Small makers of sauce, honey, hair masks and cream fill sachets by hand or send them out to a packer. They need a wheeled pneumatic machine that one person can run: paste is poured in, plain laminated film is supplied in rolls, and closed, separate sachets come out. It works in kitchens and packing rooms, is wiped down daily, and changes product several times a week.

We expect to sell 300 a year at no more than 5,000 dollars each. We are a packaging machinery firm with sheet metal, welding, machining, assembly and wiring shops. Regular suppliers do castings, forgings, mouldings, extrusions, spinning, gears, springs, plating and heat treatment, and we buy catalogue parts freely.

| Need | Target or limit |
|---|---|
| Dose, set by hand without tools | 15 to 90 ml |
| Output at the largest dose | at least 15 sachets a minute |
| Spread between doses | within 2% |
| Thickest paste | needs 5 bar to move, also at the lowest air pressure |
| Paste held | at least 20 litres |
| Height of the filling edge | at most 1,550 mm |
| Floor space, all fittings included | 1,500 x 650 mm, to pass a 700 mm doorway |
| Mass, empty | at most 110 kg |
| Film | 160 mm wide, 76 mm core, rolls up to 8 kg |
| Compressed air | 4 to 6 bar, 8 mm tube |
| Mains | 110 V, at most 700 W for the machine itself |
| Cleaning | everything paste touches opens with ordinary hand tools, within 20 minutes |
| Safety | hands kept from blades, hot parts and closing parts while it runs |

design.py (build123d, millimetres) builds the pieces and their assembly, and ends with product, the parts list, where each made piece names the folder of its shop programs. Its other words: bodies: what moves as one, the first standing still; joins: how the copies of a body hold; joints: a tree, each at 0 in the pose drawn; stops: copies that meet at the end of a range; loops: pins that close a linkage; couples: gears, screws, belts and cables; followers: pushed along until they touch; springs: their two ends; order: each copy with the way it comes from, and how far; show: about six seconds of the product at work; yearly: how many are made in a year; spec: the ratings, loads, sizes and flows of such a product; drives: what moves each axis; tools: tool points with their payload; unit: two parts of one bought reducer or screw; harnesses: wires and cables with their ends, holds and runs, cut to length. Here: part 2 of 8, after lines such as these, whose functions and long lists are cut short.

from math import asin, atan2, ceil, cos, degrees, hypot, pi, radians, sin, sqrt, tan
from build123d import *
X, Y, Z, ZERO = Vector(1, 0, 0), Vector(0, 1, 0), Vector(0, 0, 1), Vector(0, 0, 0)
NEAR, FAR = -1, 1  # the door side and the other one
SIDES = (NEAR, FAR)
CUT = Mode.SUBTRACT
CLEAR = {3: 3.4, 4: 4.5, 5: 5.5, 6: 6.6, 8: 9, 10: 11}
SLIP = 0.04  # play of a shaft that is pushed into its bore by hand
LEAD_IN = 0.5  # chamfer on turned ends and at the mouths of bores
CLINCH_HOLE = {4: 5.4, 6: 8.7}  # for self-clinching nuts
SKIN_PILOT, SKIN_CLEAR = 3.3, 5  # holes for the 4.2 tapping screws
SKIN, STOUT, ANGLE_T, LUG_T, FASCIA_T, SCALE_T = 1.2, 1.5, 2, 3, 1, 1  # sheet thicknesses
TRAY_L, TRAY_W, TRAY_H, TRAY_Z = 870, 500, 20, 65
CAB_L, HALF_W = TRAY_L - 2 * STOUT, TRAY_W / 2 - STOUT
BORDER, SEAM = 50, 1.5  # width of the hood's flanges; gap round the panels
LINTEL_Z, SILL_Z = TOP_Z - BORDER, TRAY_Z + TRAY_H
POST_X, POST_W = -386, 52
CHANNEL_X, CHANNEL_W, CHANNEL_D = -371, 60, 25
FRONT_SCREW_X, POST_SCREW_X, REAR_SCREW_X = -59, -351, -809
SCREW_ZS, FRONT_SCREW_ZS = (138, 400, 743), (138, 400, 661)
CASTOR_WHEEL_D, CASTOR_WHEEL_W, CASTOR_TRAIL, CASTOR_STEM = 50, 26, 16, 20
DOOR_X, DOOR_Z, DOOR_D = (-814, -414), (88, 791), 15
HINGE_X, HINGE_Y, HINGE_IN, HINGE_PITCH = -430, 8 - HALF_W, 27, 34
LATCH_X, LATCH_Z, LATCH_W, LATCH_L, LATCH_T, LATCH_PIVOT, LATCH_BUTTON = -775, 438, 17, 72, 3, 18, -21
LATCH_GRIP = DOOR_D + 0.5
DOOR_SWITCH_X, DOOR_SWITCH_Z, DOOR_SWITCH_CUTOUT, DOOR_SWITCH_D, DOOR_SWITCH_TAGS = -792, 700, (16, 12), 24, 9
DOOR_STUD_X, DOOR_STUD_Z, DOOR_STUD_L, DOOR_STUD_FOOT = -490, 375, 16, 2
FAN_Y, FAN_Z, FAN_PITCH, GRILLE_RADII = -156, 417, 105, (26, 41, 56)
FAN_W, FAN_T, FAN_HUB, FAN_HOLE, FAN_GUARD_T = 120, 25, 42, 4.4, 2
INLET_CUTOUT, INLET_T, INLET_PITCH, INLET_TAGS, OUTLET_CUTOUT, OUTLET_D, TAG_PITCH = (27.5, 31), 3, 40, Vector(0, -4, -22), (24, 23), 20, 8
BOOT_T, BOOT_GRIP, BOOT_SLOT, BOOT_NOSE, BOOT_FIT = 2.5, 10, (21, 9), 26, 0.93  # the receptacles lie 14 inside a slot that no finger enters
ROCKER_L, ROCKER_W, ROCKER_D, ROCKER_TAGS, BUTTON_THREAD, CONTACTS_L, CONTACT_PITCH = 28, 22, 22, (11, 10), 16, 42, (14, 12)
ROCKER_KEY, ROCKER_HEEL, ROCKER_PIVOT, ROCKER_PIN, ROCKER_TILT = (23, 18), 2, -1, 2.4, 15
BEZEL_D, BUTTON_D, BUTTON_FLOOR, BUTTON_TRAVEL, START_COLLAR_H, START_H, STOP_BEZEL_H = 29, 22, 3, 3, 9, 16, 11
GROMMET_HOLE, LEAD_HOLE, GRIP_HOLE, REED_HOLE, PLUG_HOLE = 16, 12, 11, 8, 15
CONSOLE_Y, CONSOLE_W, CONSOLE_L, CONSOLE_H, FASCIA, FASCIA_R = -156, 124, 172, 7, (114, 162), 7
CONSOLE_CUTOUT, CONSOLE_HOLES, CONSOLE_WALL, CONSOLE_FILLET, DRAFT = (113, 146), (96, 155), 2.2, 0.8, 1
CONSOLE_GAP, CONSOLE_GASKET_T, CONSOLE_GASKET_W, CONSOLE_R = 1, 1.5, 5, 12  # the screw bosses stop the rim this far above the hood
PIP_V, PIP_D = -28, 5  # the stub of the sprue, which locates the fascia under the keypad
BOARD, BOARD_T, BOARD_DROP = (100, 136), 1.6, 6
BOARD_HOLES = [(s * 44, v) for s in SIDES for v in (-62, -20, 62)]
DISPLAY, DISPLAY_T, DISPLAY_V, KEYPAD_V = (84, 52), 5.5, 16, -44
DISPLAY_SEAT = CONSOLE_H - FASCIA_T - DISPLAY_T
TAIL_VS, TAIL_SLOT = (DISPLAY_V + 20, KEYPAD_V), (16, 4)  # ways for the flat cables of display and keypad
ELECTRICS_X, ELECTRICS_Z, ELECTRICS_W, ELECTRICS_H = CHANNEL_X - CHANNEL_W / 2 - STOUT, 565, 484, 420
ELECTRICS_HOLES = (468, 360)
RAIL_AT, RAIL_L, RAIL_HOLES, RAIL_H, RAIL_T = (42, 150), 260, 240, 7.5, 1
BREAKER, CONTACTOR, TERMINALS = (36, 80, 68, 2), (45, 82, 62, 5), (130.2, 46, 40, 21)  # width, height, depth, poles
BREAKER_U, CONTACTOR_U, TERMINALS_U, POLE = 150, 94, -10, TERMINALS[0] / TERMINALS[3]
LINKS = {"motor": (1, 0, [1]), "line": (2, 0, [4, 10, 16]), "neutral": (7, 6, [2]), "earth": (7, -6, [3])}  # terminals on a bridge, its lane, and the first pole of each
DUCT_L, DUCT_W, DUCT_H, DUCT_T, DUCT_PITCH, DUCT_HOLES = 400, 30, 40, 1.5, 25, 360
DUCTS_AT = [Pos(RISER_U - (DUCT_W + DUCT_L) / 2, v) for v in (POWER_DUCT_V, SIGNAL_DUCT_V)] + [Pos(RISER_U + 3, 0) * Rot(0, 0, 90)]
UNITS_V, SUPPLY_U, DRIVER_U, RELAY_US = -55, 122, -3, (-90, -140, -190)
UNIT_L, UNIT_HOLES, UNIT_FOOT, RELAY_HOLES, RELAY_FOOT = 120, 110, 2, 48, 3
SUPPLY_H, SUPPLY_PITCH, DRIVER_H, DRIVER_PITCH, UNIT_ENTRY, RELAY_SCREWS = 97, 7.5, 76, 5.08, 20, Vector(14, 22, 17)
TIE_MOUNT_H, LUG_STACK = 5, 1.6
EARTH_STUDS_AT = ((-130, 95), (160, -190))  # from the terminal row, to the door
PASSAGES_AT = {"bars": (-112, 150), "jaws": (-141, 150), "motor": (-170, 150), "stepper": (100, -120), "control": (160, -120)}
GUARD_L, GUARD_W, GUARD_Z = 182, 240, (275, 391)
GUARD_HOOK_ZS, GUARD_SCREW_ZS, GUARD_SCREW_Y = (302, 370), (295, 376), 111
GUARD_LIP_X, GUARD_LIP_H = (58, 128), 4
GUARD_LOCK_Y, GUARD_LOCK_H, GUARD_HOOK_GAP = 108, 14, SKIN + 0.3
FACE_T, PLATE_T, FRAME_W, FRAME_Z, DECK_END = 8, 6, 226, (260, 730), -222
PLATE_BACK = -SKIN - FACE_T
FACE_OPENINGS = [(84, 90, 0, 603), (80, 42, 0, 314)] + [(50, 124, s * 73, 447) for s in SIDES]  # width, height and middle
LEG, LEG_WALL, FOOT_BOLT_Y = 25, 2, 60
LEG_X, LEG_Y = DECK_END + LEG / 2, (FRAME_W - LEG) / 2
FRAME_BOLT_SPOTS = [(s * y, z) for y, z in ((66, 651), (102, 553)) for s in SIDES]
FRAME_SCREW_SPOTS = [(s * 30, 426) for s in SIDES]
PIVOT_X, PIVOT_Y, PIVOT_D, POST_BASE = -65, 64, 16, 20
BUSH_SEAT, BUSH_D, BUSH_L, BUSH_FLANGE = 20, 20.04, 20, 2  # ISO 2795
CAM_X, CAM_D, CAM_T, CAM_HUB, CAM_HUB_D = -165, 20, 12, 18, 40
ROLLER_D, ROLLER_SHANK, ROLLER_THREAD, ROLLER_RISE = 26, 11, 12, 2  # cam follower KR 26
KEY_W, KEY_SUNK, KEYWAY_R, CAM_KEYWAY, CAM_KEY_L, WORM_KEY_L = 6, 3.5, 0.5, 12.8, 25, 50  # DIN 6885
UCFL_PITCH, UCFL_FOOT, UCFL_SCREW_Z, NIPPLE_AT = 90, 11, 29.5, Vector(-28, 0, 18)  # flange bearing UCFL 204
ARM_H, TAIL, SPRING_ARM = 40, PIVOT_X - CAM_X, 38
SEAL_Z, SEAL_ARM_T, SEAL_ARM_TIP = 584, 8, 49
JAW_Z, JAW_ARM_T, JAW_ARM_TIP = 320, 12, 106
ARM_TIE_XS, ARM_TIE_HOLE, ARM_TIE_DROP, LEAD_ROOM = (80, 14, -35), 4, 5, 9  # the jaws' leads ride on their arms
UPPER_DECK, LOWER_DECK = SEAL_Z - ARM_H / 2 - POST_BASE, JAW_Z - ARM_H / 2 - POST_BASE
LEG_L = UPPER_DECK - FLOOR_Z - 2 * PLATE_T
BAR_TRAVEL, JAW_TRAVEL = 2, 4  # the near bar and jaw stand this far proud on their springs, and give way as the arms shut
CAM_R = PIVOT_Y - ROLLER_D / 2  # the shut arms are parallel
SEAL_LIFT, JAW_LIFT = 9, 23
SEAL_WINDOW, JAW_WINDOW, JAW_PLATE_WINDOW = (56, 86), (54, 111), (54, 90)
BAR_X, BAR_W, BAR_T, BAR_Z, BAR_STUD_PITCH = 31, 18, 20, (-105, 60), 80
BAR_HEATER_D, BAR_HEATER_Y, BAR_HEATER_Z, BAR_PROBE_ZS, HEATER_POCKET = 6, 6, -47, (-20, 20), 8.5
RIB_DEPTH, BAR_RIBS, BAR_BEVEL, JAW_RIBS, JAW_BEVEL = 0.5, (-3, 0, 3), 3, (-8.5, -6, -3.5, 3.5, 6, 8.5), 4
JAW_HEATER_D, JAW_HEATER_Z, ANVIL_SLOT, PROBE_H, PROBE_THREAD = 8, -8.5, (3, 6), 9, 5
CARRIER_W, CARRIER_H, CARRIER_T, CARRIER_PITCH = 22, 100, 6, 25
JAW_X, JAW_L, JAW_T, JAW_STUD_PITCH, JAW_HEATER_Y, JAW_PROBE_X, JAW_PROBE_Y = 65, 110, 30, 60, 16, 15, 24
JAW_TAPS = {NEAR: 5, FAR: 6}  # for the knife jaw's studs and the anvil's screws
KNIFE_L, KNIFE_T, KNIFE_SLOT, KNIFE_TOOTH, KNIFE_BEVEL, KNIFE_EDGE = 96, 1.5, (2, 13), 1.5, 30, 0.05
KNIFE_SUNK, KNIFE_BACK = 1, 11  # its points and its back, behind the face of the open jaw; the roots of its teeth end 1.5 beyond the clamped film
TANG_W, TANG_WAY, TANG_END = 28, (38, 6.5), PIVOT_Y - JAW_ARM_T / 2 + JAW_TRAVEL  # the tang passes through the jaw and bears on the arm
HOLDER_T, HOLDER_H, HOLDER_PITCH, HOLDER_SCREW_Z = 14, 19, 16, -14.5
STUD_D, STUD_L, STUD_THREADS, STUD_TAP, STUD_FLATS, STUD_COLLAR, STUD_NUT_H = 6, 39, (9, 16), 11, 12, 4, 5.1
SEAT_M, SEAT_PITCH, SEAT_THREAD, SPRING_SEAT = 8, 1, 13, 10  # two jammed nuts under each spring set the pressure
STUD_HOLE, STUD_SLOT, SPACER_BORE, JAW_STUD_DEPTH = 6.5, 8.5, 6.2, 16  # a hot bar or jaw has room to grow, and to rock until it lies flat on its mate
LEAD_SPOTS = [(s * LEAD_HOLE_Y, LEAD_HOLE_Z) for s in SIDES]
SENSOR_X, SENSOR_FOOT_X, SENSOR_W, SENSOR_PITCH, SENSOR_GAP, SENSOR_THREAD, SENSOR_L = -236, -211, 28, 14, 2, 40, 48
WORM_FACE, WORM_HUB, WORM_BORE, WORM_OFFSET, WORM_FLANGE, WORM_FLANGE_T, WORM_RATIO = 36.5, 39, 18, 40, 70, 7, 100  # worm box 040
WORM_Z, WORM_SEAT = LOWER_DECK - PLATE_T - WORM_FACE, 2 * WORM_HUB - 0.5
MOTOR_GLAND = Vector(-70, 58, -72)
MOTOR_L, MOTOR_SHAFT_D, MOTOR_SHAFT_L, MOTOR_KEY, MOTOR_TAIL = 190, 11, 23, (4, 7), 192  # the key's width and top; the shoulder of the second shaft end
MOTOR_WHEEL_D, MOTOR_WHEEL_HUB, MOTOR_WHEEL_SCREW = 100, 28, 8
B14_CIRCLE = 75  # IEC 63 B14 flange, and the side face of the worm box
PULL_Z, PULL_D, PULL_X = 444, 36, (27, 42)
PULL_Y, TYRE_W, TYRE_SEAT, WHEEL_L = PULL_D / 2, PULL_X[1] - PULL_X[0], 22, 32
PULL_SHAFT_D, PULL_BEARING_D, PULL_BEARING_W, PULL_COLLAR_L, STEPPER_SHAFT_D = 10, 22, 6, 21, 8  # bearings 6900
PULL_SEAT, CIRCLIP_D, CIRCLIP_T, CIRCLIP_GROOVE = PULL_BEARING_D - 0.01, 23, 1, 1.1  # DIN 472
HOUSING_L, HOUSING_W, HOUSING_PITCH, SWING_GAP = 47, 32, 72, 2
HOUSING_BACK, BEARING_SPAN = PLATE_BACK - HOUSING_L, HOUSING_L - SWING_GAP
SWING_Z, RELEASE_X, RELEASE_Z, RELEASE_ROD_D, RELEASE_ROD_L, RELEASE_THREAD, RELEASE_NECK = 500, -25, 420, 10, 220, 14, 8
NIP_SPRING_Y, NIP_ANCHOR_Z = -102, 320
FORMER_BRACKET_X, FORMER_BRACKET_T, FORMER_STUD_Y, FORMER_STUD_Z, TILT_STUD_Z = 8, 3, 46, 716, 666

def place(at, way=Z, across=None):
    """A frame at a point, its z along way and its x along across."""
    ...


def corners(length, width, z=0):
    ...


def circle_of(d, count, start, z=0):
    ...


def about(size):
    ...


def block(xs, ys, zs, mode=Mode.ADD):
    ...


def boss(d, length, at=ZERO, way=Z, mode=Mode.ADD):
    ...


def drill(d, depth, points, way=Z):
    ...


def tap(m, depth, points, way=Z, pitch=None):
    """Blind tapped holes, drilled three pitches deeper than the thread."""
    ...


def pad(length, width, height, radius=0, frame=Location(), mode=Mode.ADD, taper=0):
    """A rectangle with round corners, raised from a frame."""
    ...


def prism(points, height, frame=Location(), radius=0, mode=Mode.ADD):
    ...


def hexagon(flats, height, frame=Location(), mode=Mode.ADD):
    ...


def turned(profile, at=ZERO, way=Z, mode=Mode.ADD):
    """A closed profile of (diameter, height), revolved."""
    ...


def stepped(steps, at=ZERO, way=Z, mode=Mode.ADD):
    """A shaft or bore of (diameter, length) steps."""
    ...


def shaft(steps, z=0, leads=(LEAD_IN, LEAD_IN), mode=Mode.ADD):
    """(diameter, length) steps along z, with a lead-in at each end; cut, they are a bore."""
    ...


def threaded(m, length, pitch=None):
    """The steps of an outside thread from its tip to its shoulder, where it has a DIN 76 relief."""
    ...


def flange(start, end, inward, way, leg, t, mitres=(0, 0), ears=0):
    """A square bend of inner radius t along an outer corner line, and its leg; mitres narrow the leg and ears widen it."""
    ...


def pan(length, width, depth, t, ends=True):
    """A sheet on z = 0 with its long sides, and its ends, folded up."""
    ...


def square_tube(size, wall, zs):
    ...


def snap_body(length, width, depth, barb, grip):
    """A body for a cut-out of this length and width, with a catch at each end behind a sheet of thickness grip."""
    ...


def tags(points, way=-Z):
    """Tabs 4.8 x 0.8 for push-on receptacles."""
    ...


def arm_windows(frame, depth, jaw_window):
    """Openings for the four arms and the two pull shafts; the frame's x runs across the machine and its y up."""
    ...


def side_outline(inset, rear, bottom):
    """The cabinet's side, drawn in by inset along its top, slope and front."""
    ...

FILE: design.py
def make_front_side_panel():
    with BuildPart() as panel:
        prism(side_outline(BORDER + SEAM, POST_X + POST_W / 2 + SEAM, SILL_Z + SEAM), SKIN, place((0, SKIN / 2, 0), -Y), 1)
        drill(SKIN_CLEAR, SKIN, [(FRONT_SCREW_X, -SKIN / 2, z) for z in FRONT_SCREW_ZS] + [(POST_SCREW_X, -SKIN / 2, z) for z in SCREW_ZS], Y)
    return panel.part


def make_rear_side_panel():
    with BuildPart() as panel:
        block((BORDER - CAB_L, POST_X - POST_W / 2 - SEAM), about(SKIN), (SILL_Z + SEAM, LINTEL_Z - SEAM))
        fillet(panel.edges().filter_by(Axis.Y), 1)
        drill(SKIN_CLEAR, SKIN, [(REAR_SCREW_X, -SKIN / 2, z) for z in SCREW_ZS], Y)
    return panel.part


def make_panel_tongue():  # tucks the rear side panel behind the middle post
    with BuildPart() as tongue:
        pad(30, 660, SKIN, 2)
    return tongue.part


def make_door():
    width, height = DOOR_X[1] - DOOR_X[0], DOOR_Z[1] - DOOR_Z[0]
    hinge, latch = (sum(DOOR_X) / 2 - x for x in (HINGE_X, LATCH_X))
    with BuildPart() as door:
        pan(width, height, DOOR_D, SKIN)
        pad(LATCH_W, LATCH_L, SKIN, 0.5, Pos(latch, LATCH_Z - sum(DOOR_Z) / 2), CUT)
        drill(CLEAR[3], SKIN, [(hinge, s * (height / 2 - HINGE_IN) + v, 0) for s in SIDES for v in about(HINGE_PITCH)])
        drill(5.5, height, [(hinge, -height / 2, HINGE_Y + HALF_W)], Y)
    return door.part


def make_door_hinge():
    with BuildPart() as hinge:
        block(about(16), (SKIN - HALF_W - HINGE_Y, 5), about(46))
        boss(5, HINGE_IN + 6)
        drill(3, 6, [(0, SKIN - HALF_W - HINGE_Y, z) for z in about(HINGE_PITCH)], Y)
    return hinge.part


def make_door_stud():  # for the earth bond
    with BuildPart() as stud:
        shaft([(13, DOOR_STUD_FOOT), (6, DOOR_STUD_L)], -DOOR_STUD_FOOT, (0, LEAD_IN))
    return stud.part


def make_hinge_lug():
    with BuildPart() as lug:
        block((-8, CHANNEL_X - CHANNEL_W / 2 - HINGE_X), (SKIN - HALF_W - HINGE_Y, 12), (0, LUG_T))
        fillet(lug.edges().filter_by(Axis.Z).group_by(Axis.X)[0], 4)
        drill(5.2, LUG_T, [ZERO])
    return lug.part


def make_latch_body():
    with BuildPart() as latch:
        pad(82, 22, LATCH_T, 1.5)
        snap_body(LATCH_L, LATCH_W, LATCH_GRIP, 10, SKIN)
        drill(8.2, LATCH_GRIP + LATCH_T, [(LATCH_PIVOT, 0, LATCH_T)], -Z)
    return latch.part


def make_latch_button():
    with BuildPart() as button:
        pad(16, 15, 2, 1)
    return button.part


def make_latch_handle():
    with BuildPart() as handle:
        pad(42, 15, 2, 1, Pos(-12, 0, 3.1))
        boss(8, LATCH_GRIP + 3.2, (0, 0, 3.1), -Z)
        pad(5.5, 5.5, 3, 0, Pos(0, 0, -LATCH_GRIP - 3.1))
    return handle.part


def make_latch_cam():
    with BuildPart() as cam:
        pad(14, 58, 2.5, 5, Pos(0, 21))
        pad(5.5, 5.5, 2.5, mode=CUT)
    return cam.part


def make_switch_tab():  # also the door's stop
    with BuildPart() as tab:
        pad(50, 34, STOUT, 2, Pos(-9, 0))
        pad(*DOOR_SWITCH_CUTOUT, STOUT, 0.5, mode=CUT)
    return tab.part


def make_door_switch():
    with BuildPart() as switch:
        pad(20, 16, 2, 1)
        boss(7, DOOR_D - SKIN)
        snap_body(*DOOR_SWITCH_CUTOUT, DOOR_SWITCH_D, 6, STOUT)
        tags([(x, 0, -DOOR_SWITCH_D) for x in about(DOOR_SWITCH_TAGS)])
    return switch.part


def make_castor_stem():
    with BuildPart() as stem:
        stepped([(16, 2), (10, 3.2), (38, 8), (10, CASTOR_STEM)], (0, 0, -13.2))
    return stem.part


def make_castor_fork():
    axle, inner = CASTOR_WHEEL_D / 2 - TRAY_Z, CASTOR_WHEEL_W / 2 + 0.5
    with BuildPart() as fork:
        boss(40, 3, (0, 0, -11.1))
        for s in SIDES:
            prism([(-14, -9), (CASTOR_TRAIL - 7, axle - 7), (CASTOR_TRAIL + 8, axle - 7), (14, -9)], 2, place((0, s * (inner + 1) + 1, 0), -Y), 2)
        stepped([(11, 3), (6, 2 * inner + 4), (11, 3)], (CASTOR_TRAIL, -inner - 5, axle), Y)
        drill(10.2, 3, [(0, 0, -11.1)])
    return fork.part


def make_castor_wheel():
    with BuildPart() as wheel:
        Cylinder(CASTOR_WHEEL_D / 2, CASTOR_WHEEL_W)
        fillet(wheel.edges().filter_by(GeomType.CIRCLE), 9)
        Hole(3.1)
    return wheel.part


def make_jaw_guard():
    """A folded box, open below and behind, that hooks into slots of the hood."""
    bend, half, height = 2 * SKIN, GUARD_W / 2, GUARD_Z[1] - GUARD_Z[0]
    tab_x = GUARD_L - SKIN - 0.1
    with BuildPart() as guard:
        block((0, GUARD_L - bend), about(GUARD_W - 2 * bend), (-SKIN, 0))
        opening = [(-30, 90), (134, 90), (134, 21), (166, 21)]
        prism(opening + [(x, -y) for x, y in reversed(opening)], SKIN, Pos(0, 0, -SKIN), 15, CUT)
        flange((GUARD_L, bend - half, 0), (GUARD_L, half - bend, 0), -X, -Z, height, SKIN, ears=2)
        for s in SIDES:
            flange((0, s * half, 0), (tab_x - bend, s * half, 0), Y * -s, -Z, height, SKIN)
            flange((tab_x, s * half, -5), (tab_x, s * half, -height), -X, Y * -s, 16, SKIN)
            wall = place((0, s * (half - SKIN / 2) + SKIN / 2, 0), -Y)
            pad(GUARD_LIP_X[1] - GUARD_LIP_X[0], 2 * GUARD_LIP_H, SKIN, 3, wall * Pos(sum(GUARD_LIP_X) / 2, -height))
            block((0, bend), (s * half, s * (half - SKIN)), (-height, GUARD_LOCK_H + 2 - height), CUT)
            flange((0, s * half, -height), (0, s * half, GUARD_LOCK_H - height), X, Y * -s, 19, SKIN)  # takes the locking screw
            drill(SKIN_CLEAR, SKIN, [(0, s * GUARD_LOCK_Y, GUARD_LOCK_H / 2 - height)], X)
            for z in GUARD_HOOK_ZS:
                hook = [(0, 0), (0, 16), (-8, 16), (-8, -10), (-2.5, -10), (-GUARD_HOOK_GAP, -3), (-GUARD_HOOK_GAP, 0)]
                prism(hook, SKIN, wall * Pos(0, z - GUARD_Z[1]))
        screws = [(GUARD_L, s * GUARD_SCREW_Y, z - GUARD_Z[1]) for s in SIDES for z in GUARD_SCREW_ZS]
        drill(2.3, 3 * SKIN, screws, -X)
        drill(CLEAR[3], SKIN, screws, -X)
    return guard.part


# ---------------------------------------------------------------- controls and electrics

def make_console_housing():
    """A shell that is open behind, with a well for the display; the fascia covers its screw holes."""
    ceiling, well = CONSOLE_H - FASCIA_T - CONSOLE_WALL, [size + 2.5 * CONSOLE_FILLET for size in DISPLAY]
    with BuildPart() as housing:
        pad(CONSOLE_W, CONSOLE_L, CONSOLE_H - CONSOLE_GAP, CONSOLE_R, Pos(0, 0, CONSOLE_GAP), taper=DRAFT)
        fillet(housing.edges().group_by(Axis.Z)[-1], 4)
        pad(CONSOLE_W - 2 * CONSOLE_WALL, CONSOLE_L - 2 * CONSOLE_WALL, ceiling, CONSOLE_R - CONSOLE_WALL, mode=CUT, taper=DRAFT)
        pad(*[size + 2 * CONSOLE_WALL for size in well], DISPLAY_T, 1.5 + CONSOLE_WALL, place((0, DISPLAY_V, ceiling), -Z), taper=DRAFT)
        for spot in corners(*CONSOLE_HOLES) + [Vector(*hole, -BOARD_DROP) for hole in BOARD_HOLES]:
            for d, top, taper, mode in ((5.8, ceiling, -DRAFT, Mode.ADD), (2.4, CONSOLE_H, 0.6 * DRAFT, CUT)):
                with BuildSketch(Plane(spot)):
                    Circle(d / 2)
                extrude(amount=top - spot.Z, taper=taper, mode=mode)
        fillet(housing.edges().filter_by_position(Axis.Z, ceiling - 0.01, ceiling + 0.01), CONSOLE_FILLET)
        pad(*[size + 2 * CONSOLE_FILLET for size in FASCIA], FASCIA_T, FASCIA_R + CONSOLE_FILLET, place(Z * CONSOLE_H, -Z), CUT, 3 * DRAFT)
        pad(*well, DISPLAY_T, 1.5, place((0, DISPLAY_V, CONSOLE_H - FASCIA_T), -Z), CUT, DRAFT)
        for z in (DISPLAY_SEAT, CONSOLE_H - FASCIA_T):
            fillet(housing.faces().filter_by(Plane.XY).filter_by_position(Axis.Z, z - 0.01, z + 0.01).face().outer_wire().edges(), CONSOLE_FILLET)
        boss(PIP_D, FASCIA_T, (0, PIP_V, CONSOLE_H - FASCIA_T))
        for v, z in zip(TAIL_VS, (DISPLAY_SEAT, CONSOLE_H - FASCIA_T)):
            pad(*TAIL_SLOT, CONSOLE_WALL, 1.5, place((0, v, z), -Z), CUT, DRAFT)
    return housing.part


def make_console_gasket():  # closed cells, self-adhesive
    with BuildPart() as gasket:
        for inset, mode in ((0, Mode.ADD), (CONSOLE_GASKET_W, CUT)):
            pad(CONSOLE_W - 2 * inset, CONSOLE_L - 2 * inset, CONSOLE_GASKET_T, CONSOLE_R - inset, mode=mode)
    return gasket.part


def make_fascia():
    with BuildPart() as fascia:
        pad(*FASCIA, FASCIA_T, FASCIA_R)
        pad(76, 44, FASCIA_T, 3, Pos(0, DISPLAY_V), CUT)
        pad(24, 3, FASCIA_T, 1, Pos(0, KEYPAD_V), CUT)
        drill(PIP_D + 0.3, FASCIA_T, [Y * PIP_V])
    return fascia.part


def make_display():
    with BuildPart() as display:
        pad(*DISPLAY, DISPLAY_T, 1)
    return display.part


def make_keypad():
    with BuildPart() as keypad:
        pad(84, 52, 0.6, 4)
        drill(PIP_D + 2, 0.2, [Y * (PIP_V - KEYPAD_V)])  # no adhesive layer over the sprue's stub
        with Locations((0, 4, 0.6)), GridLocations(19, 19, 4, 2):
            Cylinder(5, 1)
    return keypad.part


def make_control_board():
    with BuildPart() as board:
        pad(*BOARD, BOARD_T, 2)
        drill(3.2, BOARD_T, BOARD_HOLES)
        for v in TAIL_VS:
            pad(*TAIL_SLOT, BOARD_T, 1.5, Pos(0, v), CUT)
    return board.part


def button_barrel(height):
    stepped([(BUTTON_D, BUTTON_THREAD), (BEZEL_D, height)], Z * -BUTTON_THREAD)
    drill(BUTTON_D + 0.2, height, [Z * BUTTON_FLOOR])


def make_start_collar():
    with BuildPart() as collar:
        button_barrel(START_COLLAR_H)
    return collar.part


def make_start_bezel():
    with BuildPart() as bezel:
        boss(BEZEL_D, START_H - START_COLLAR_H)
        fillet(bezel.edges().sort_by(Axis.Z)[-1], 1.5)
        Hole(BUTTON_D / 2 + 0.1)
    return bezel.part


def make_start_button():
    with BuildPart() as cap:
        boss(BUTTON_D, START_H - BUTTON_FLOOR - BUTTON_TRAVEL)
        fillet(cap.edges().sort_by(Axis.Z)[-1], 0.5)
    return cap.part


def make_stop_bezel():
    with BuildPart() as bezel:
        button_barrel(STOP_BEZEL_H)
        chamfer(bezel.edges().group_by(Axis.Z)[-1].sort_by(SortBy.LENGTH)[-1], 1.5)
    return bezel.part


def make_stop_button():
    with BuildPart() as cap:
        stepped([(BUTTON_D, STOP_BEZEL_H - BUTTON_FLOOR), (26, 4)])
        fillet(cap.edges().sort_by(Axis.Z)[-1], 1.5)
    return cap.part


def make_contact_block():
    with BuildPart() as contacts:
        pad(29, 38, CONTACTS_L, 2)
        drill(BUTTON_D, BUTTON_THREAD, [ZERO])
        drill(3.5, 8, corners(*CONTACT_PITCH, CONTACTS_L), -Z)
        for s in SIDES:
            drill(5, 5, [(x, s * 19, CONTACTS_L - 6) for x in about(CONTACT_PITCH[0])], Y * -s)
    return contacts.part


def make_rocker_switch():
    """The case: one heel or the other of the rocker lies on the floor of its well."""
    length, width = ROCKER_KEY
    floor = ROCKER_PIVOT + Vector(length / 2, 0, -ROCKER_HEEL).rotate(Axis.Y, ROCKER_TILT).Z
    with BuildPart() as switch:
        pad(31, 25, 2, 1)
        snap_body(ROCKER_L, ROCKER_W, ROCKER_D, 12, SKIN)
        pad(length + 3, width + 0.4, 2 - floor, 0, Pos(0, 0, floor), CUT)
        drill(ROCKER_PIN + 0.1, width + 2, [(0, -width / 2 - 1, ROCKER_PIVOT)], Y)
        tags(corners(*ROCKER_TAGS, -ROCKER_D))
    return switch.part


def make_rocker():
    half, width = ROCKER_KEY[0] / 2, ROCKER_KEY[1]
    with BuildPart() as rocker:
        with BuildSketch(Plane.XZ):
            with BuildLine():
                Polyline((-half, 7), (-half, -ROCKER_HEEL), (half, -ROCKER_HEEL), (half, 7))
                ThreePointArc((half, 7), (0, 5), (-half, 7))
            make_face()
        extrude(amount=width / 2, both=True)
        boss(ROCKER_PIN, width + 1.8, Y * (-width / 2 - 0.9), Y)
    return rocker.part


def make_mains_inlet():
    with BuildPart() as inlet:
        prism([(-25, 0), (-15, -17), (15, -17), (25, 0), (15, 17), (-15, 17)], INLET_T, radius=3)
        pad(*[size - 0.5 for size in INLET_CUTOUT], -INLET_TAGS.Z, 1, Pos(0, 0, INLET_TAGS.Z))
        prism([(-12, 4), (-12, -7), (-7, -12), (7, -12), (12, -7), (12, 4)], 17, Pos(0, 0, -14), 1, CUT)  # IEC 60320 C14
        for x, y in ((-7, -2), (0, -6), (7, -2)):
            pad(2, 4, 13, 0, Pos(x, y, -14))
        pad(22, 7, 1, 1, Pos(0, 10.5, INLET_T))
        tags([INLET_TAGS + X * (k * TAG_PITCH) for k in (-1, 0, 1)])
        drill(3.2, INLET_T, [X * x for x in about(INLET_PITCH)])
    return inlet.part


def make_outlet():
    with BuildPart() as outlet:
        pad(27, 26, 3, 1)
        snap_body(*OUTLET_CUTOUT, OUTLET_D, 10, SKIN)
        for s, length in zip(SIDES, (8.7, 7)):
            pad(2, length, 15, 0, Pos(s * 6.35, 3, -12), CUT)  # NEMA 5-15: the longer slot is neutral
        drill(5, 15, [(0, -7, 3)], -Z)
        tags([(k * TAG_PITCH, 0, -OUTLET_D) for k in (-1, 0, 1)])
    return outlet.part


def make_boot(cutout, tags_y):
    """Stretched by 6% over the back of a socket, which is z = 0; the wires leave through its flat nose."""
    bore = [size * BOOT_FIT for size in cutout]
    nose = Pos(0, tags_y, -BOOT_NOSE)
    with BuildPart() as boot:
        pad(*[size + 2 * BOOT_T for size in bore], BOOT_GRIP + BOOT_T, 2, Pos(0, 0, -BOOT_T))
        pad(*[size + 2 * BOOT_T for size in BOOT_SLOT], BOOT_NOSE, 3, nose)
        pad(*bore, BOOT_GRIP, 0.5, mode=CUT)
        pad(*BOOT_SLOT, BOOT_NOSE, 1.5, nose, CUT)
    return boot.part


def make_fan_frame():
    with BuildPart() as frame:
        pad(FAN_W, FAN_W, FAN_T, 6)
        drill(FAN_W - 4, FAN_T, [ZERO])
        for turn in (45, -45):
            pad(FAN_W - 2, 5, 3, 0, Rot(0, 0, turn))
        stepped([(FAN_HUB, 3), (8, 20.4), (12, 1.5)])
        drill(FAN_HOLE, FAN_T, corners(FAN_PITCH, FAN_PITCH))
    return frame.part


def make_fan_guard():
    with BuildPart() as guard:
        with BuildSketch():
            RectangleRounded(FAN_W, FAN_W, 6)
            for radius in range(57, 20, -7):
                Circle(radius, mode=CUT)
                Circle(radius - 5)
            for turn in (45, -45):
                Rectangle(FAN_W, 3, rotation=turn)
        extrude(amount=FAN_GUARD_T)
        drill(SKIN_CLEAR, FAN_GUARD_T, corners(FAN_PITCH, FAN_PITCH))
    return guard.part


def make_fan_impeller():
    with BuildPart() as impeller:
        for k in range(7):
            with Locations(Rot(0, 0, 360 * k / 7) * Pos(36, 0, 10) * Rot(35, 0, 0)):
                Box(38, 22, 1.2)
        boss(FAN_HUB, 20)
        drill(8.2, 20, [ZERO])
    return impeller.part


ELECTRICS_FIXINGS = ([(RAIL_AT[0] + u, RAIL_AT[1], RAIL_T) for u in about(RAIL_HOLES)] + [(duct * Pos(u, 0, DUCT_T)).position for duct in DUCTS_AT for u in about(DUCT_HOLES)]
                     + [(middle + u, UNITS_V, UNIT_FOOT) for middle in (SUPPLY_U, DRIVER_U) for u in about(UNIT_HOLES)] + [(u, UNITS_V + v, RELAY_FOOT) for u in RELAY_US for v in about(RELAY_HOLES)])


def make_electrics_plate():  # screens the mechanism from the door
    with BuildPart() as plate:
        block(about(ELECTRICS_W), about(ELECTRICS_H - 4 * STOUT), (-STOUT, 0))
        for s in SIDES:
            flange((-215, s * ELECTRICS_H / 2, 0), (215, s * ELECTRICS_H / 2, 0), Y * -s, -Z, 15, STOUT)
        drill(SKIN_CLEAR, STOUT, corners(*ELECTRICS_HOLES), -Z)
        drill(CLINCH_HOLE[4], STOUT, [(u, v, 0) for u, v, _ in ELECTRICS_FIXINGS], -Z)
        drill(CLEAR[6], STOUT, EARTH_STUDS_AT, -Z)
        drill(GROMMET_HOLE, STOUT, list(PASSAGES_AT.values()), -Z)
    return plate.part


def make_din_rail():  # EN 60715, 35 x 7.5
    half = [(13.5, 0), (13.5, RAIL_H - RAIL_T), (17.5, RAIL_H - RAIL_T), (17.5, RAIL_H), (12.5, RAIL_H), (12.5, RAIL_T)]
    with BuildPart() as rail:
        prism(half + [(-y, z) for y, z in reversed(half)], RAIL_L, place((-RAIL_L / 2, 0, 0), X))
        drill(CLEAR[4], RAIL_T, [(u, 0, 0) for u in about(RAIL_HOLES)])
    return rail.part


def rail_housing(width, height, depth, poles):
    half = [(17.6, 0), (17.6, -1), (17, -1), (18, -3), (height / 2, -3), (height / 2, 0.65 * depth), (0.28 * height, 0.65 * depth), (0.28 * height, depth)]
    prism(half + [(-y, z) for y, z in reversed(half)], width, place((-width / 2, 0, 0), X))
    for s in SIDES:
        row = [(k + 0.5) * width / poles - width / 2 for k in range(poles)]
        drill(4, 4, [(u, s * 0.39 * height, 0.65 * depth) for u in row], -Z)
        drill(4, 8, [(u, s * height / 2, 0.3 * depth) for u in row], Y * -s)


def make_breaker():
    width, _, depth, _ = BREAKER
    with BuildPart() as breaker:
        rail_housing(*BREAKER)
        prism([(-6, 0), (6, 0), (11, 8), (6, 10)], width - 6, place((3 - width / 2, 0, depth), X))
    return breaker.part


def make_contactor():
    with BuildPart() as contactor:
        rail_housing(*CONTACTOR)
    return contactor.part


def pole_u(pole):
    return (pole - 0.5) * POLE - TERMINALS[0] / 2


def terminal_metal(count, lane, starts=(0,), mode=Mode.ADD):
    """The two cages and the current bar of every third terminal, and the plug-in bridge that joins these."""
    reach, entry = TERMINALS[1] / 2 - 1, 0.3 * TERMINALS[2]
    with Locations(*[(start + 3 * POLE * k, 0) for start in starts for k in range(count)]):
        block(about(3), (-reach, reach), (entry - 3, entry - 1.5), mode)
        block(about(3), (lane - 1, lane + 1), (entry - 3, entry + 8), mode)
        for s in SIDES:
            block(about(3.6), (s * (reach - 8), s * reach), (entry - 3, entry + 3), mode)
    with Locations(*[(start, 0) for start in starts]):
        block((-1.5, 3 * POLE * (count - 1) + 1.5), (lane - 1, lane + 1), (entry + 5, entry + 8), mode)


def make_terminal_row():
    with BuildPart() as row:
        rail_housing(*TERMINALS)
        for count, lane, poles in LINKS.values():
            terminal_metal(count, lane, [pole_u(pole) for pole in poles], CUT)
    return row.part


def make_terminal_link(net):
    count, lane, _ = LINKS[net]
    with BuildPart() as link:
        terminal_metal(count, lane)
        for s in SIDES:
            drill(2.6, 8, [(3 * POLE * k, s * TERMINALS[1] / 2, 0.3 * TERMINALS[2]) for k in range(count)], Y * -s)
    return link.part


def make_duct():
    with BuildPart() as duct:
        block(about(DUCT_L), about(DUCT_W), (0, DUCT_H))
        for s in SIDES:
            block(about(DUCT_L), (s * (DUCT_W / 2 - 0.6), s * DUCT_W), (DUCT_H - 4, DUCT_H - 2), CUT)
        block(about(DUCT_L), about(DUCT_W - 2 * DUCT_T), (DUCT_T, DUCT_H), CUT)
        with Locations((0, 0, DUCT_H / 2 + 5)), GridLocations(DUCT_PITCH, 0, DUCT_L // DUCT_PITCH - 1, 1):
            Box(12, DUCT_W, DUCT_H, mode=CUT)
        drill(CLEAR[4], DUCT_T, [(u, 0, 0) for u in about(DUCT_HOLES)])
    return duct.part


def make_duct_lid():
    edge = DUCT_W / 2
    half = [(edge, 0), (edge, -2), (edge - 0.5, -2), (edge, -4), (edge + 1, -4), (edge + 1, 1)]
    with BuildPart() as lid:
        prism(half + [(-y, z) for y, z in reversed(half)], DUCT_L, place((-DUCT_L / 2, 0, 0), X))
    return lid.part


def chassis(height, depth, poles, s):
    """A vented case with a fixing ear at each end, and sunk cage terminals along its upper (1) or lower (-1) edge."""
    pad(UNIT_L, height, UNIT_FOOT, 2)
    block(about(UNIT_L - 22), about(height), (UNIT_FOOT, depth))
    with Locations((0, 0, depth)), GridLocations(8, 0, 10, 1):
        Box(3, height - 40, 4, mode=CUT)
    drill(CLEAR[4], UNIT_FOOT, [(u, 0, 0) for u in about(UNIT_HOLES)])
    drill(3, 8, [(u, s * height / 2, UNIT_ENTRY) for u in poles], Y * -s)
    drill(3.5, 6, [(u, s * (height / 2 - 4), depth) for u in poles], -Z)


def make_power_supply():
    """Its finger-safe terminals: L, N, earth; three of minus, four of plus."""
    with BuildPart() as supply:
        chassis(SUPPLY_H, 30, [k * SUPPLY_PITCH for k in (*range(-5, -2), *range(-1, 6))], 1)
    return supply.part


def make_stepper_driver():
    """Its terminals: four for step and direction, two for the supply, four for the motor."""
    with BuildPart() as driver:
        chassis(DRIVER_H, 34, [k * DRIVER_PITCH for k in (*range(-8, -4), *range(1, 7))], -1)
    return driver.part


def make_relay():
    screws = corners(2 * RELAY_SCREWS.X, 2 * RELAY_SCREWS.Y, RELAY_SCREWS.Z)
    with BuildPart() as relay:
        pad(45, 60, 23, 2)
        for v in about(RELAY_HOLES):
            pad(11, 13, 20, 0, Pos(0, v, RELAY_FOOT), CUT)
        drill(CLEAR[4], RELAY_FOOT, [(0, v, 0) for v in about(RELAY_HOLES)])
        for spot in screws:
            pad(11, 18, 6, 0, Pos(spot), CUT)
            stepped([(4, LUG_STACK), (7, 2.2)], spot)
    return relay.part


# ---------------------------------------------------------------- bag maker: frame and cam drive

def make_mechanism_plate():
    with BuildPart() as plate:
        pad(FRAME_W, FRAME_Z[1] - FRAME_Z[0], FACE_T, 3, Pos(0, sum(FRAME_Z) / 2))
        arm_windows(Location(), FACE_T, JAW_PLATE_WINDOW)
        for s in SIDES:
            pad(20, 10, FACE_T, 5, Pos(s * FRAME_W / 2, GUARD_Z[0] + GUARD_LOCK_H / 2), CUT)
        for width, height, y, z in FACE_OPENINGS:
            pad(width, height, FACE_T, 10, Pos(y, z), CUT)
        drill(18, FACE_T, LEAD_SPOTS)
        drill(8, FACE_T, FRAME_BOLT_SPOTS + [(s * FORMER_STUD_Y, FORMER_STUD_Z) for s in SIDES])
        drill(6, FACE_T, [(PULL_Y, PULL_Z + v) for v in about(HOUSING_PITCH)] + [(-PULL_Y, SWING_Z)])
        drill(5, FACE_T, FRAME_SCREW_SPOTS + [(0, TILT_STUD_Z), (NIP_SPRING_Y, NIP_ANCHOR_Z)])
    return plate.part


def deck():
    block((DECK_END - CAM_X, PLATE_BACK - CAM_X), about(FRAME_W), (-PLATE_T, 0))
    drill(10.2, PLATE_T, [(TAIL, s * PIVOT_Y) for s in SIDES], -Z)


def make_lower_deck():
    with BuildPart() as plate:
        deck()
        for s in SIDES:
            pad(LEG, LEG, PLATE_T, 0, Pos(LEG_X - CAM_X, s * LEG_Y, -PLATE_T), CUT)
        drill(60.1, PLATE_T, [ZERO], -Z)  # spigot of the worm box 040
        drill(CLEAR[6], PLATE_T, circle_of(B14_CIRCLE, 4, 45), -Z)
        drill(4, PLATE_T, [(SENSOR_FOOT_X - CAM_X, y) for y in about(SENSOR_PITCH)], -Z)
    return plate.part

def make_upper_deck():  # open behind, so that the camshaft goes in with its lower cam on
    with BuildPart() as plate:
        deck()
        pad(146, 26, PLATE_T, 13, Pos(-60, 0, -PLATE_T), CUT)
        drill(CLEAR[10], PLATE_T, [(0, y) for y in about(UCFL_PITCH)], -Z)  # UCFL 204
    return plate.part


def make_frame_leg():
    with BuildPart() as leg:
        square_tube(LEG, LEG_WALL, (0, LEG_L))
        drill(4, LEG_WALL, [(-LEG / 2, 0, 30)], X)  # drains the plating bath
    return leg.part


def make_frame_foot():
    with BuildPart() as foot:
        pad(40, FRAME_W + 14, PLATE_T, 3)
        drill(6, PLATE_T, [(0, s * FOOT_BOLT_Y) for s in SIDES])
    return foot.part


def make_worm_case():
    mouth = place((-WORM_FLANGE, -WORM_OFFSET, 0), X)
    with BuildPart() as case:
        stepped([(60, WORM_HUB - WORM_FACE), (90, 2 * WORM_FACE), (60, WORM_HUB - WORM_FACE)], Z * -WORM_HUB)
        stepped([(90, WORM_FLANGE_T), (44, 111)], mouth.position, X)
        block(about(100), (32, 50), about(71))
        block(about(84), (-71.5, -52), about(71))
        stepped([(30.1, 29), (64, 20), (30.1, 29)], Z * -WORM_HUB, mode=CUT)
        stepped([(60.05, 3), (20.1, 10.4), (26.1, 8.2), (20.1, 8.4), (18, 80)], mouth.position, X, CUT)
        drill(6, 10, circle_of(B14_CIRCLE, 4, 45, WORM_FACE), -Z)
        drill(CLEAR[5], WORM_FLANGE_T, [(mouth * Pos(spot)).position for spot in circle_of(B14_CIRCLE, 4, 45)], X)
        drill(6.5, 10, [(spot.X, 50, spot.Y) for spot in corners(70, 60)], -Y)
    return case.part


def make_worm_wheel():
    with BuildPart() as wheel:
        stepped([(30, 29.1), (62, 19.8), (30, 29.1)], Z * -WORM_HUB)
        Hole(WORM_BORE / 2)
        block((0, CAM_KEYWAY - (CAM_D - WORM_BORE) / 2), about(KEY_W), about(2 * WORM_HUB), CUT)
    return wheel.part


def make_worm():
    with BuildPart() as worm:
        stepped([(20, 10), (26, 8), (20, 8.4), (17, 80)], (0, 0, 3.5))
        drill(11, 24, [ZERO])
        block((0, 7.3), about(4), (0, 24), CUT)
    return worm.part


def make_motor_case():  # IEC 63 B14
    with BuildPart() as case:
        turned([(0, 2.5), (60, 2.5), (60, 0), (90, 0), (90, -12), (100, -22), (100, -125), (118, -125), (118, 12 - MOTOR_L), (100, -MOTOR_L), (0, -MOTOR_L)])
        with Locations((0, 0, -75)), PolarLocations(53, 20):
            Box(10, 2.5, 100)
        pad(80, 80, 45, 6, place((-48, 0, MOTOR_GLAND.Z), -X))
        hexagon(19, 18, place(MOTOR_GLAND, -Y))
        boss(36, 72, (MOTOR_GLAND.X, -56, MOTOR_GLAND.Z - 36))  # run capacitor
        drill(5, 9, circle_of(B14_CIRCLE, 4, 45), -Z)
        stepped([(12.1, 32.5), (50, 80), (12.1, 80)], (0, 0, 2.5), -Z, CUT)
    return case.part


def make_motor_shaft():
    width, top = MOTOR_KEY
    with BuildPart() as rotor:
        stepped([(MOTOR_SHAFT_D, MOTOR_SHAFT_L), (12, MOTOR_TAIL), (MOTOR_SHAFT_D, MOTOR_SHAFT_L)], Z * MOTOR_SHAFT_L, -Z)
        boss(49, 79.8, Z * -30.1, -Z)
        for zs in ((5, 21), (-MOTOR_TAIL - 3, -MOTOR_TAIL - 19)):
            block((0, top), about(width), zs)
    return rotor.part


def make_motor_handwheel():
    """A smooth disc without a crank, behind the door, whose switch keeps the motor off. After a stop, 15 turns at most wind the jaws open, and 25 the bars."""
    width, top = MOTOR_KEY
    hub, rim, length = MOTOR_WHEEL_HUB, MOTOR_WHEEL_D, MOTOR_SHAFT_L + 1
    with BuildPart() as wheel:
        turned([(MOTOR_SHAFT_D, 0), (hub, 0), (hub, 16), (rim - 24, 20), (rim, 20), (rim, 34), (rim - 24, 34), (rim - 28, 26), (hub, length), (MOTOR_SHAFT_D, length)])
        fillet(wheel.edges().filter_by(GeomType.CIRCLE).group_by(SortBy.RADIUS)[-1], 5)
        block((0, top + 0.3), about(width), (0, length), CUT)
        drill(5, hub / 2, [Z * MOTOR_WHEEL_SCREW], X)
    return wheel.part


CAM_ZS = [z + ARM_H / 2 + ROLLER_RISE for z in (JAW_Z, SEAL_Z)]
CAMSHAFT_Z = WORM_Z + WORM_HUB - WORM_SEAT
CAMSHAFT_L = CAM_ZS[1] + CAM_T + 2 - CAMSHAFT_Z
KEY_ZS = [z + (CAM_T - CAM_HUB) / 2 for z in CAM_ZS]
KEY_SEATS = [place((d / 2 - KEY_SUNK, 0, z), X, Z) for d, z in zip((WORM_BORE, CAM_D, CAM_D), (WORM_Z, *KEY_ZS))]


def make_camshaft():
    with BuildPart() as camshaft:
        shaft([(WORM_BORE - 0.02, WORM_SEAT), (CAM_D - SLIP, CAMSHAFT_L - WORM_SEAT)], leads=(1, 1))
        for length, seat in zip((WORM_KEY_L, CAM_KEY_L, CAM_KEY_L), KEY_SEATS):
            pad(length, KEY_W, KEY_W, KEY_W / 2, Pos(0, 0, -CAMSHAFT_Z) * seat, CUT)  # DIN 6885 keys
        tap(6, 14, [ZERO])
    return camshaft.part


def make_cam(lift, shoulder):
    """Two lobes that dwell at CAM_R and two flats that let the arms open: one bag each half turn."""
    with BuildPart() as cam:
        with BuildSketch() as outline:
            Circle(CAM_R)
            Rectangle(3 * CAM_R, 2 * (CAM_R - lift), mode=Mode.INTERSECT)
            fillet([corner for corner in outline.vertices() if abs(corner.Y) > 1], shoulder)
        extrude(amount=CAM_T)
        turned([(0, 0), (CAM_HUB_D + 3, 0), (CAM_HUB_D, 1.5), (CAM_HUB_D, CAM_HUB), (0, CAM_HUB)], way=-Z)
        Hole(CAM_D / 2)
        pad(CAM_KEYWAY, KEY_W, CAM_HUB + CAM_T, KEYWAY_R, Pos(CAM_KEYWAY / 2, 0, -CAM_HUB), CUT)
        drill(6, 10, [(CAM_HUB_D / 2, 0, -CAM_HUB / 2)], -X)
    return cam.part


def make_jaw_cam():
    return make_cam(JAW_LIFT, 17)


def make_seal_cam():
    return make_cam(SEAL_LIFT, 34)


def make_flange_bearing():  # UCFL 204
    with BuildPart() as housing:
        prism([(-33, 0), (0, -72), (33, 0), (0, 72)], UCFL_FOOT, radius=11)
        boss(58, 25.5)
        drill(9, 2, [NIPPLE_AT], -X)
        stepped([(29.1, 8), (36.1, 14), (29.1, 3.5)], mode=CUT)
        drill(12, UCFL_FOOT, [(0, y) for y in about(UCFL_PITCH)])
    return housing.part


def make_grease_nipple():  # DIN 71412 A
    with BuildPart() as nipple:
        hexagon(7, 3)
        turned([(1.5, 3), (6, 3), (4.5, 6), (6.5, 7.5), (4.5, 10), (1.5, 10)])
    return nipple.part


def make_bearing_insert():
    with BuildPart() as insert:
        stepped([(29, 5.8), (36, 13.8), (29, 11.4)], (0, 0, 2.3))
        drill(CAM_D, 34, [ZERO])
        drill(5, 6, [(-15, 0, UCFL_SCREW_Z)], X)
    return insert.part


def make_sensor_bracket():
    height = CAM_ZS[0] + CAM_T / 2 - LOWER_DECK
    with BuildPart() as bracket:
        block((2 * ANGLE_T, SENSOR_FOOT_X - SENSOR_X + 8), about(SENSOR_W), (0, ANGLE_T))
        flange(*[Y * y for y in about(SENSOR_W)], X, Z, height + SENSOR_W / 2, ANGLE_T)
        drill(CLEAR[4], ANGLE_T, [(SENSOR_FOOT_X - SENSOR_X, y) for y in about(SENSOR_PITCH)])
        drill(12.4, ANGLE_T, [(0, 0, height)], X)  # sensor M12
    return bracket.part


def make_proximity_switch():
    with BuildPart() as switch:
        stepped([(12, SENSOR_THREAD), (10, SENSOR_L - SENSOR_THREAD)])
    return switch.part


# ---------------------------------------------------------------- bag maker: sealers

def make_pivot_post():
    with BuildPart() as post:
        shaft([(28, POST_BASE - BUSH_FLANGE), (PIVOT_D - SLIP, ARM_H + BUSH_FLANGE + 0.2)])
        tap(10, 15, [ZERO])
        tap(6, 12, [(0, 0, POST_BASE + ARM_H + 0.2)], -Z)
    return post.part


def make_pivot_bush():
    foot = -ARM_H / 2 - BUSH_FLANGE
    with BuildPart() as bush:
        shaft([(24, BUSH_FLANGE), (BUSH_D, BUSH_L - BUSH_FLANGE)], foot, (0, LEAD_IN))
        shaft([(PIVOT_D, BUSH_L)], foot, mode=CUT)
    return bush.part


def make_upper_bush():
    with BuildPart() as bush:
        for d, mode in ((BUSH_D, Mode.ADD), (PIVOT_D, CUT)):
            shaft([(d, BUSH_L)], ARM_H / 2 - BUSH_L, mode=mode)
    return bush.part


def rocker_arm(thickness, tip):
    """A lever with a boss for its bushes, one for the spring's screw and one for the cam roller."""
    with BuildSketch(Plane.XY.offset(-ARM_H / 2)) as outline:
        with Locations((-TAIL, 0)):
            Rectangle(TAIL + tip - PIVOT_X, thickness, align=(Align.MIN, Align.CENTER))
        for x, d in ((0, 28), (-SPRING_ARM, 15), (-TAIL, 20)):
            with Locations((x, 0)):
                Circle(d / 2)
        fillet([corner for corner in outline.vertices() if -TAIL < corner.X < 20 and abs(corner.Y) > 1], 7)
    extrude(outline.sketch, ARM_H)
    Hole(BUSH_SEAT / 2)
    tap(10, ROLLER_SHANK + ROLLER_THREAD + 2, [(-TAIL, 0, ARM_H / 2)], -Z, pitch=1)
    tap(5, 12, [(-SPRING_ARM, 0, ARM_H / 2)], -Z)


def make_seal_arm():
    with BuildPart() as arm:
        rocker_arm(SEAL_ARM_T, SEAL_ARM_TIP)
        for z in about(CARRIER_PITCH):
            pad(28, 6, SEAL_ARM_T, 3, place((BAR_X - PIVOT_X, -SEAL_ARM_T / 2, z), Y), CUT)
    return arm.part


def make_jaw_arm():
    with BuildPart() as arm:
        rocker_arm(JAW_ARM_T, JAW_ARM_TIP)
        for x in about(JAW_STUD_PITCH):
            pad(STUD_SLOT, STUD_HOLE, JAW_ARM_T, STUD_HOLE / 2, place((JAW_X - PIVOT_X + x, -JAW_ARM_T / 2, 0), Y), CUT)
        drill(CLEAR[5], JAW_ARM_T, [(JAW_X - PIVOT_X + x, -JAW_ARM_T / 2, HOLDER_SCREW_Z) for x in about(HOLDER_PITCH)], Y)
        drill(ARM_TIE_HOLE, JAW_ARM_T, [(x - PIVOT_X, -JAW_ARM_T / 2, ARM_H / 2 - ARM_TIE_DROP) for x in ARM_TIE_XS], Y)
    return arm.part


def make_roller_stud():
    length = ROLLER_SHANK + ROLLER_THREAD
    with BuildPart() as stud:
        stepped([(10, length), (17, ROLLER_RISE - 0.1), (12, CAM_T + 0.2), (17, 1.5)], Z * -length)
        hexagon(4, 4, Pos(0, 0, CAM_T), CUT)
    return stud.part


def make_bar_carrier():
    with BuildPart() as carrier:
        pad(CARRIER_W, CARRIER_H, CARRIER_T, 5, place(ZERO, Y))
        drill(STUD_HOLE, CARRIER_T, [(0, 0, z) for z in about(BAR_STUD_PITCH)], Y)
        drill(5, CARRIER_T, [(0, 0, z) for z in about(CARRIER_PITCH)], Y)
    return carrier.part


def make_guide_stud():
    inner, outer = STUD_THREADS
    with BuildPart() as stud:
        shaft([*threaded(5, inner), (STUD_D, STUD_L), *reversed(threaded(5, outer))], -inner)
        hexagon(STUD_FLATS, STUD_COLLAR)
    return stud.part


def make_spring_stud(travel, outer):
    """The spring's seat nuts run on its fine thread; jammed, they also drive it home."""
    inner = STUD_THREADS[0]
    with BuildPart() as stud:
        shaft([*threaded(5, inner), (SEAT_M, SEAT_THREAD), (STUD_D, STUD_L + travel - SEAT_THREAD), *reversed(threaded(5, outer))], -inner)
    return stud.part


def make_bar_stud():
    return make_spring_stud(BAR_TRAVEL, STUD_THREADS[1])


def make_jaw_stud():
    return make_spring_stud(JAW_TRAVEL, STUD_THREADS[0])


def make_seal_bar():
    """Its ribbed face is y = 0."""
    with BuildPart() as bar:
        block(about(BAR_W), (0, BAR_T), BAR_Z)
        chamfer(bar.edges().filter_by(Axis.Z).group_by(Axis.Y)[0], BAR_BEVEL)
        for x in BAR_RIBS:
            prism([(x - RIB_DEPTH, 0), (x + RIB_DEPTH, 0), (x, RIB_DEPTH)], BAR_Z[1] - BAR_Z[0], Pos(0, 0, BAR_Z[0]), mode=CUT)
        stepped([(HEATER_POCKET, BAR_HEATER_Z - BAR_Z[0]), (BAR_HEATER_D, BAR_Z[1] - BAR_HEATER_Z)], (0, BAR_HEATER_Y, BAR_Z[0]), mode=CUT)
        pad(6, 2 * (BAR_HEATER_Z - BAR_Z[0]) - 1, BAR_T, 3, place((0, BAR_HEATER_Y, BAR_Z[0]), Y), CUT)  # way out for the heater's lead
        drill(5, BAR_T - BAR_HEATER_Y, [(0, BAR_T, z) for z in about(BAR_STUD_PITCH)], -Y)
        tap(6, PROBE_THREAD + 1.6, [(0, BAR_T, z) for z in BAR_PROBE_ZS], -Y)
        drill(4, BAR_T - BAR_HEATER_Y, [(0, BAR_T, 0)], -Y)
    return bar.part


def jaw_block(slot, depth, side, probe_xs):
    """Its ribbed face is y = 0: the upper land closes the next bag's bottom, the lower one the full bag's top."""
    with BuildSketch(Plane.YZ) as section:
        Rectangle(JAW_T, JAW_T, align=(Align.MIN, Align.CENTER))
        chamfer(section.vertices().group_by(Axis.X)[0], JAW_BEVEL)
    extrude(section.sketch, JAW_L / 2, both=True)
    block(about(JAW_L), (0, depth), about(slot), CUT)
    for z in JAW_RIBS:
        prism([(0, z - RIB_DEPTH), (RIB_DEPTH, z), (0, z + RIB_DEPTH)], JAW_L, place((-JAW_L / 2, 0, 0), X), mode=CUT)
    drill(JAW_HEATER_D, JAW_L, [(-JAW_L / 2, JAW_HEATER_Y, JAW_HEATER_Z)], X)
    drill(JAW_TAPS[side], JAW_STUD_DEPTH, [(x, JAW_T, 0) for x in about(JAW_STUD_PITCH)], -Y)
    tap(6, PROBE_THREAD + 1.6, [(x, JAW_PROBE_Y, JAW_T / 2) for x in probe_xs], -Z)
    drill(4, JAW_T - JAW_HEATER_Y, [(0, JAW_T, JAW_HEATER_Z)], -Y)


def make_knife_jaw():
    """It hides the knife until it has clamped the film; as it then gives way on its springs, the knife goes on with the arm."""
    with BuildPart() as jaw:
        jaw_block(*KNIFE_SLOT, NEAR, (-JAW_PROBE_X, JAW_PROBE_X))
        pad(*TANG_WAY, JAW_T - KNIFE_SLOT[1] + 1, TANG_WAY[1] / 2, place(Y * JAW_T, -Y), CUT)
    return jaw.part


def make_anvil_jaw():
    with BuildPart() as jaw:
        jaw_block(*ANVIL_SLOT, FAR, (JAW_PROBE_X,))
    return jaw.part


def knife_edge(beyond=0):
    """Roots and points in turn, and so many more beyond each end."""
    return [(KNIFE_TOOTH * k - KNIFE_L / 2, KNIFE_SUNK + KNIFE_TOOTH * (1 - k % 2)) for k in range(-beyond, round(KNIFE_L / KNIFE_TOOTH) + beyond + 1)]


def make_knife():
    """Both flanks of every tooth are bevelled, so that the edge is as keen at the roots as at the points."""
    teeth, bevel = knife_edge(), Vector(0, sqrt(2) / tan(radians(KNIFE_BEVEL)), 1) * KNIFE_T
    back = [(KNIFE_L / 2, KNIFE_BACK), (TANG_W / 2, KNIFE_BACK), (TANG_W / 2, TANG_END)]
    with BuildPart() as knife:
        with BuildSketch() as blank:
            Polygon(*teeth, *back, *[(-x, y) for x, y in reversed(back)], align=None)
            fillet([blank.vertices().sort_by_distance((x, KNIFE_BACK))[0] for x in about(TANG_W)], 2)
        extrude(amount=KNIFE_T)
        with BuildSketch(Plane.XY.offset(KNIFE_EDGE)):
            Polygon(*teeth, (KNIFE_L / 2, -KNIFE_BACK), (-KNIFE_L / 2, -KNIFE_BACK), align=None)
        extrude(amount=bevel.length, dir=bevel.normalized(), mode=CUT)
        drill(CLEAR[4], KNIFE_T, [(x, TANG_END - HOLDER_T / 2) for x in about(HOLDER_PITCH)])
    return knife.part


def make_knife_holder():
    """The knife's tang lies on its top, and the arm against its back, y = 0."""
    top = -KNIFE_T / 2
    with BuildPart() as holder:
        block(about(TANG_W), (-HOLDER_T, 0), (top - HOLDER_H, top))
        tap(4, 7.6, [(x, -HOLDER_T / 2, top) for x in about(HOLDER_PITCH)], -Z)
        drill(5, HOLDER_T, [(x, 0, HOLDER_SCREW_Z) for x in about(HOLDER_PITCH)], -Y)
    return holder.part


def make_heater(d, length):
    """A cartridge whose leads leave its head at a right angle."""
    with BuildPart() as heater:
        stepped([(d + 2, 9), (d - 0.04, length)], (0, 0, -9))
    return heater.part


def make_thermocouple():
    with BuildPart() as probe:
        hexagon(10, 4)
        stepped([(6, PROBE_THREAD), (4.5, PROBE_H)], Z * -PROBE_THREAD)
    return probe.part


def make_limit_thermostat():
    with BuildPart() as thermostat:
        hexagon(13, 3)
        stepped([(6, PROBE_THREAD), (12.5, PROBE_H)], Z * -PROBE_THREAD)
    return thermostat.part


# ---------------------------------------------------------------- bag maker: film drive

def bearing_seats(length):
    """One bore for both bearings; each stands against a circlip."""
    drill(PULL_SEAT, length, [ZERO])
    drill(CIRCLIP_D, CIRCLIP_GROOVE, [Z * PULL_BEARING_W, Z * (BEARING_SPAN - PULL_BEARING_W - CIRCLIP_GROOVE)])
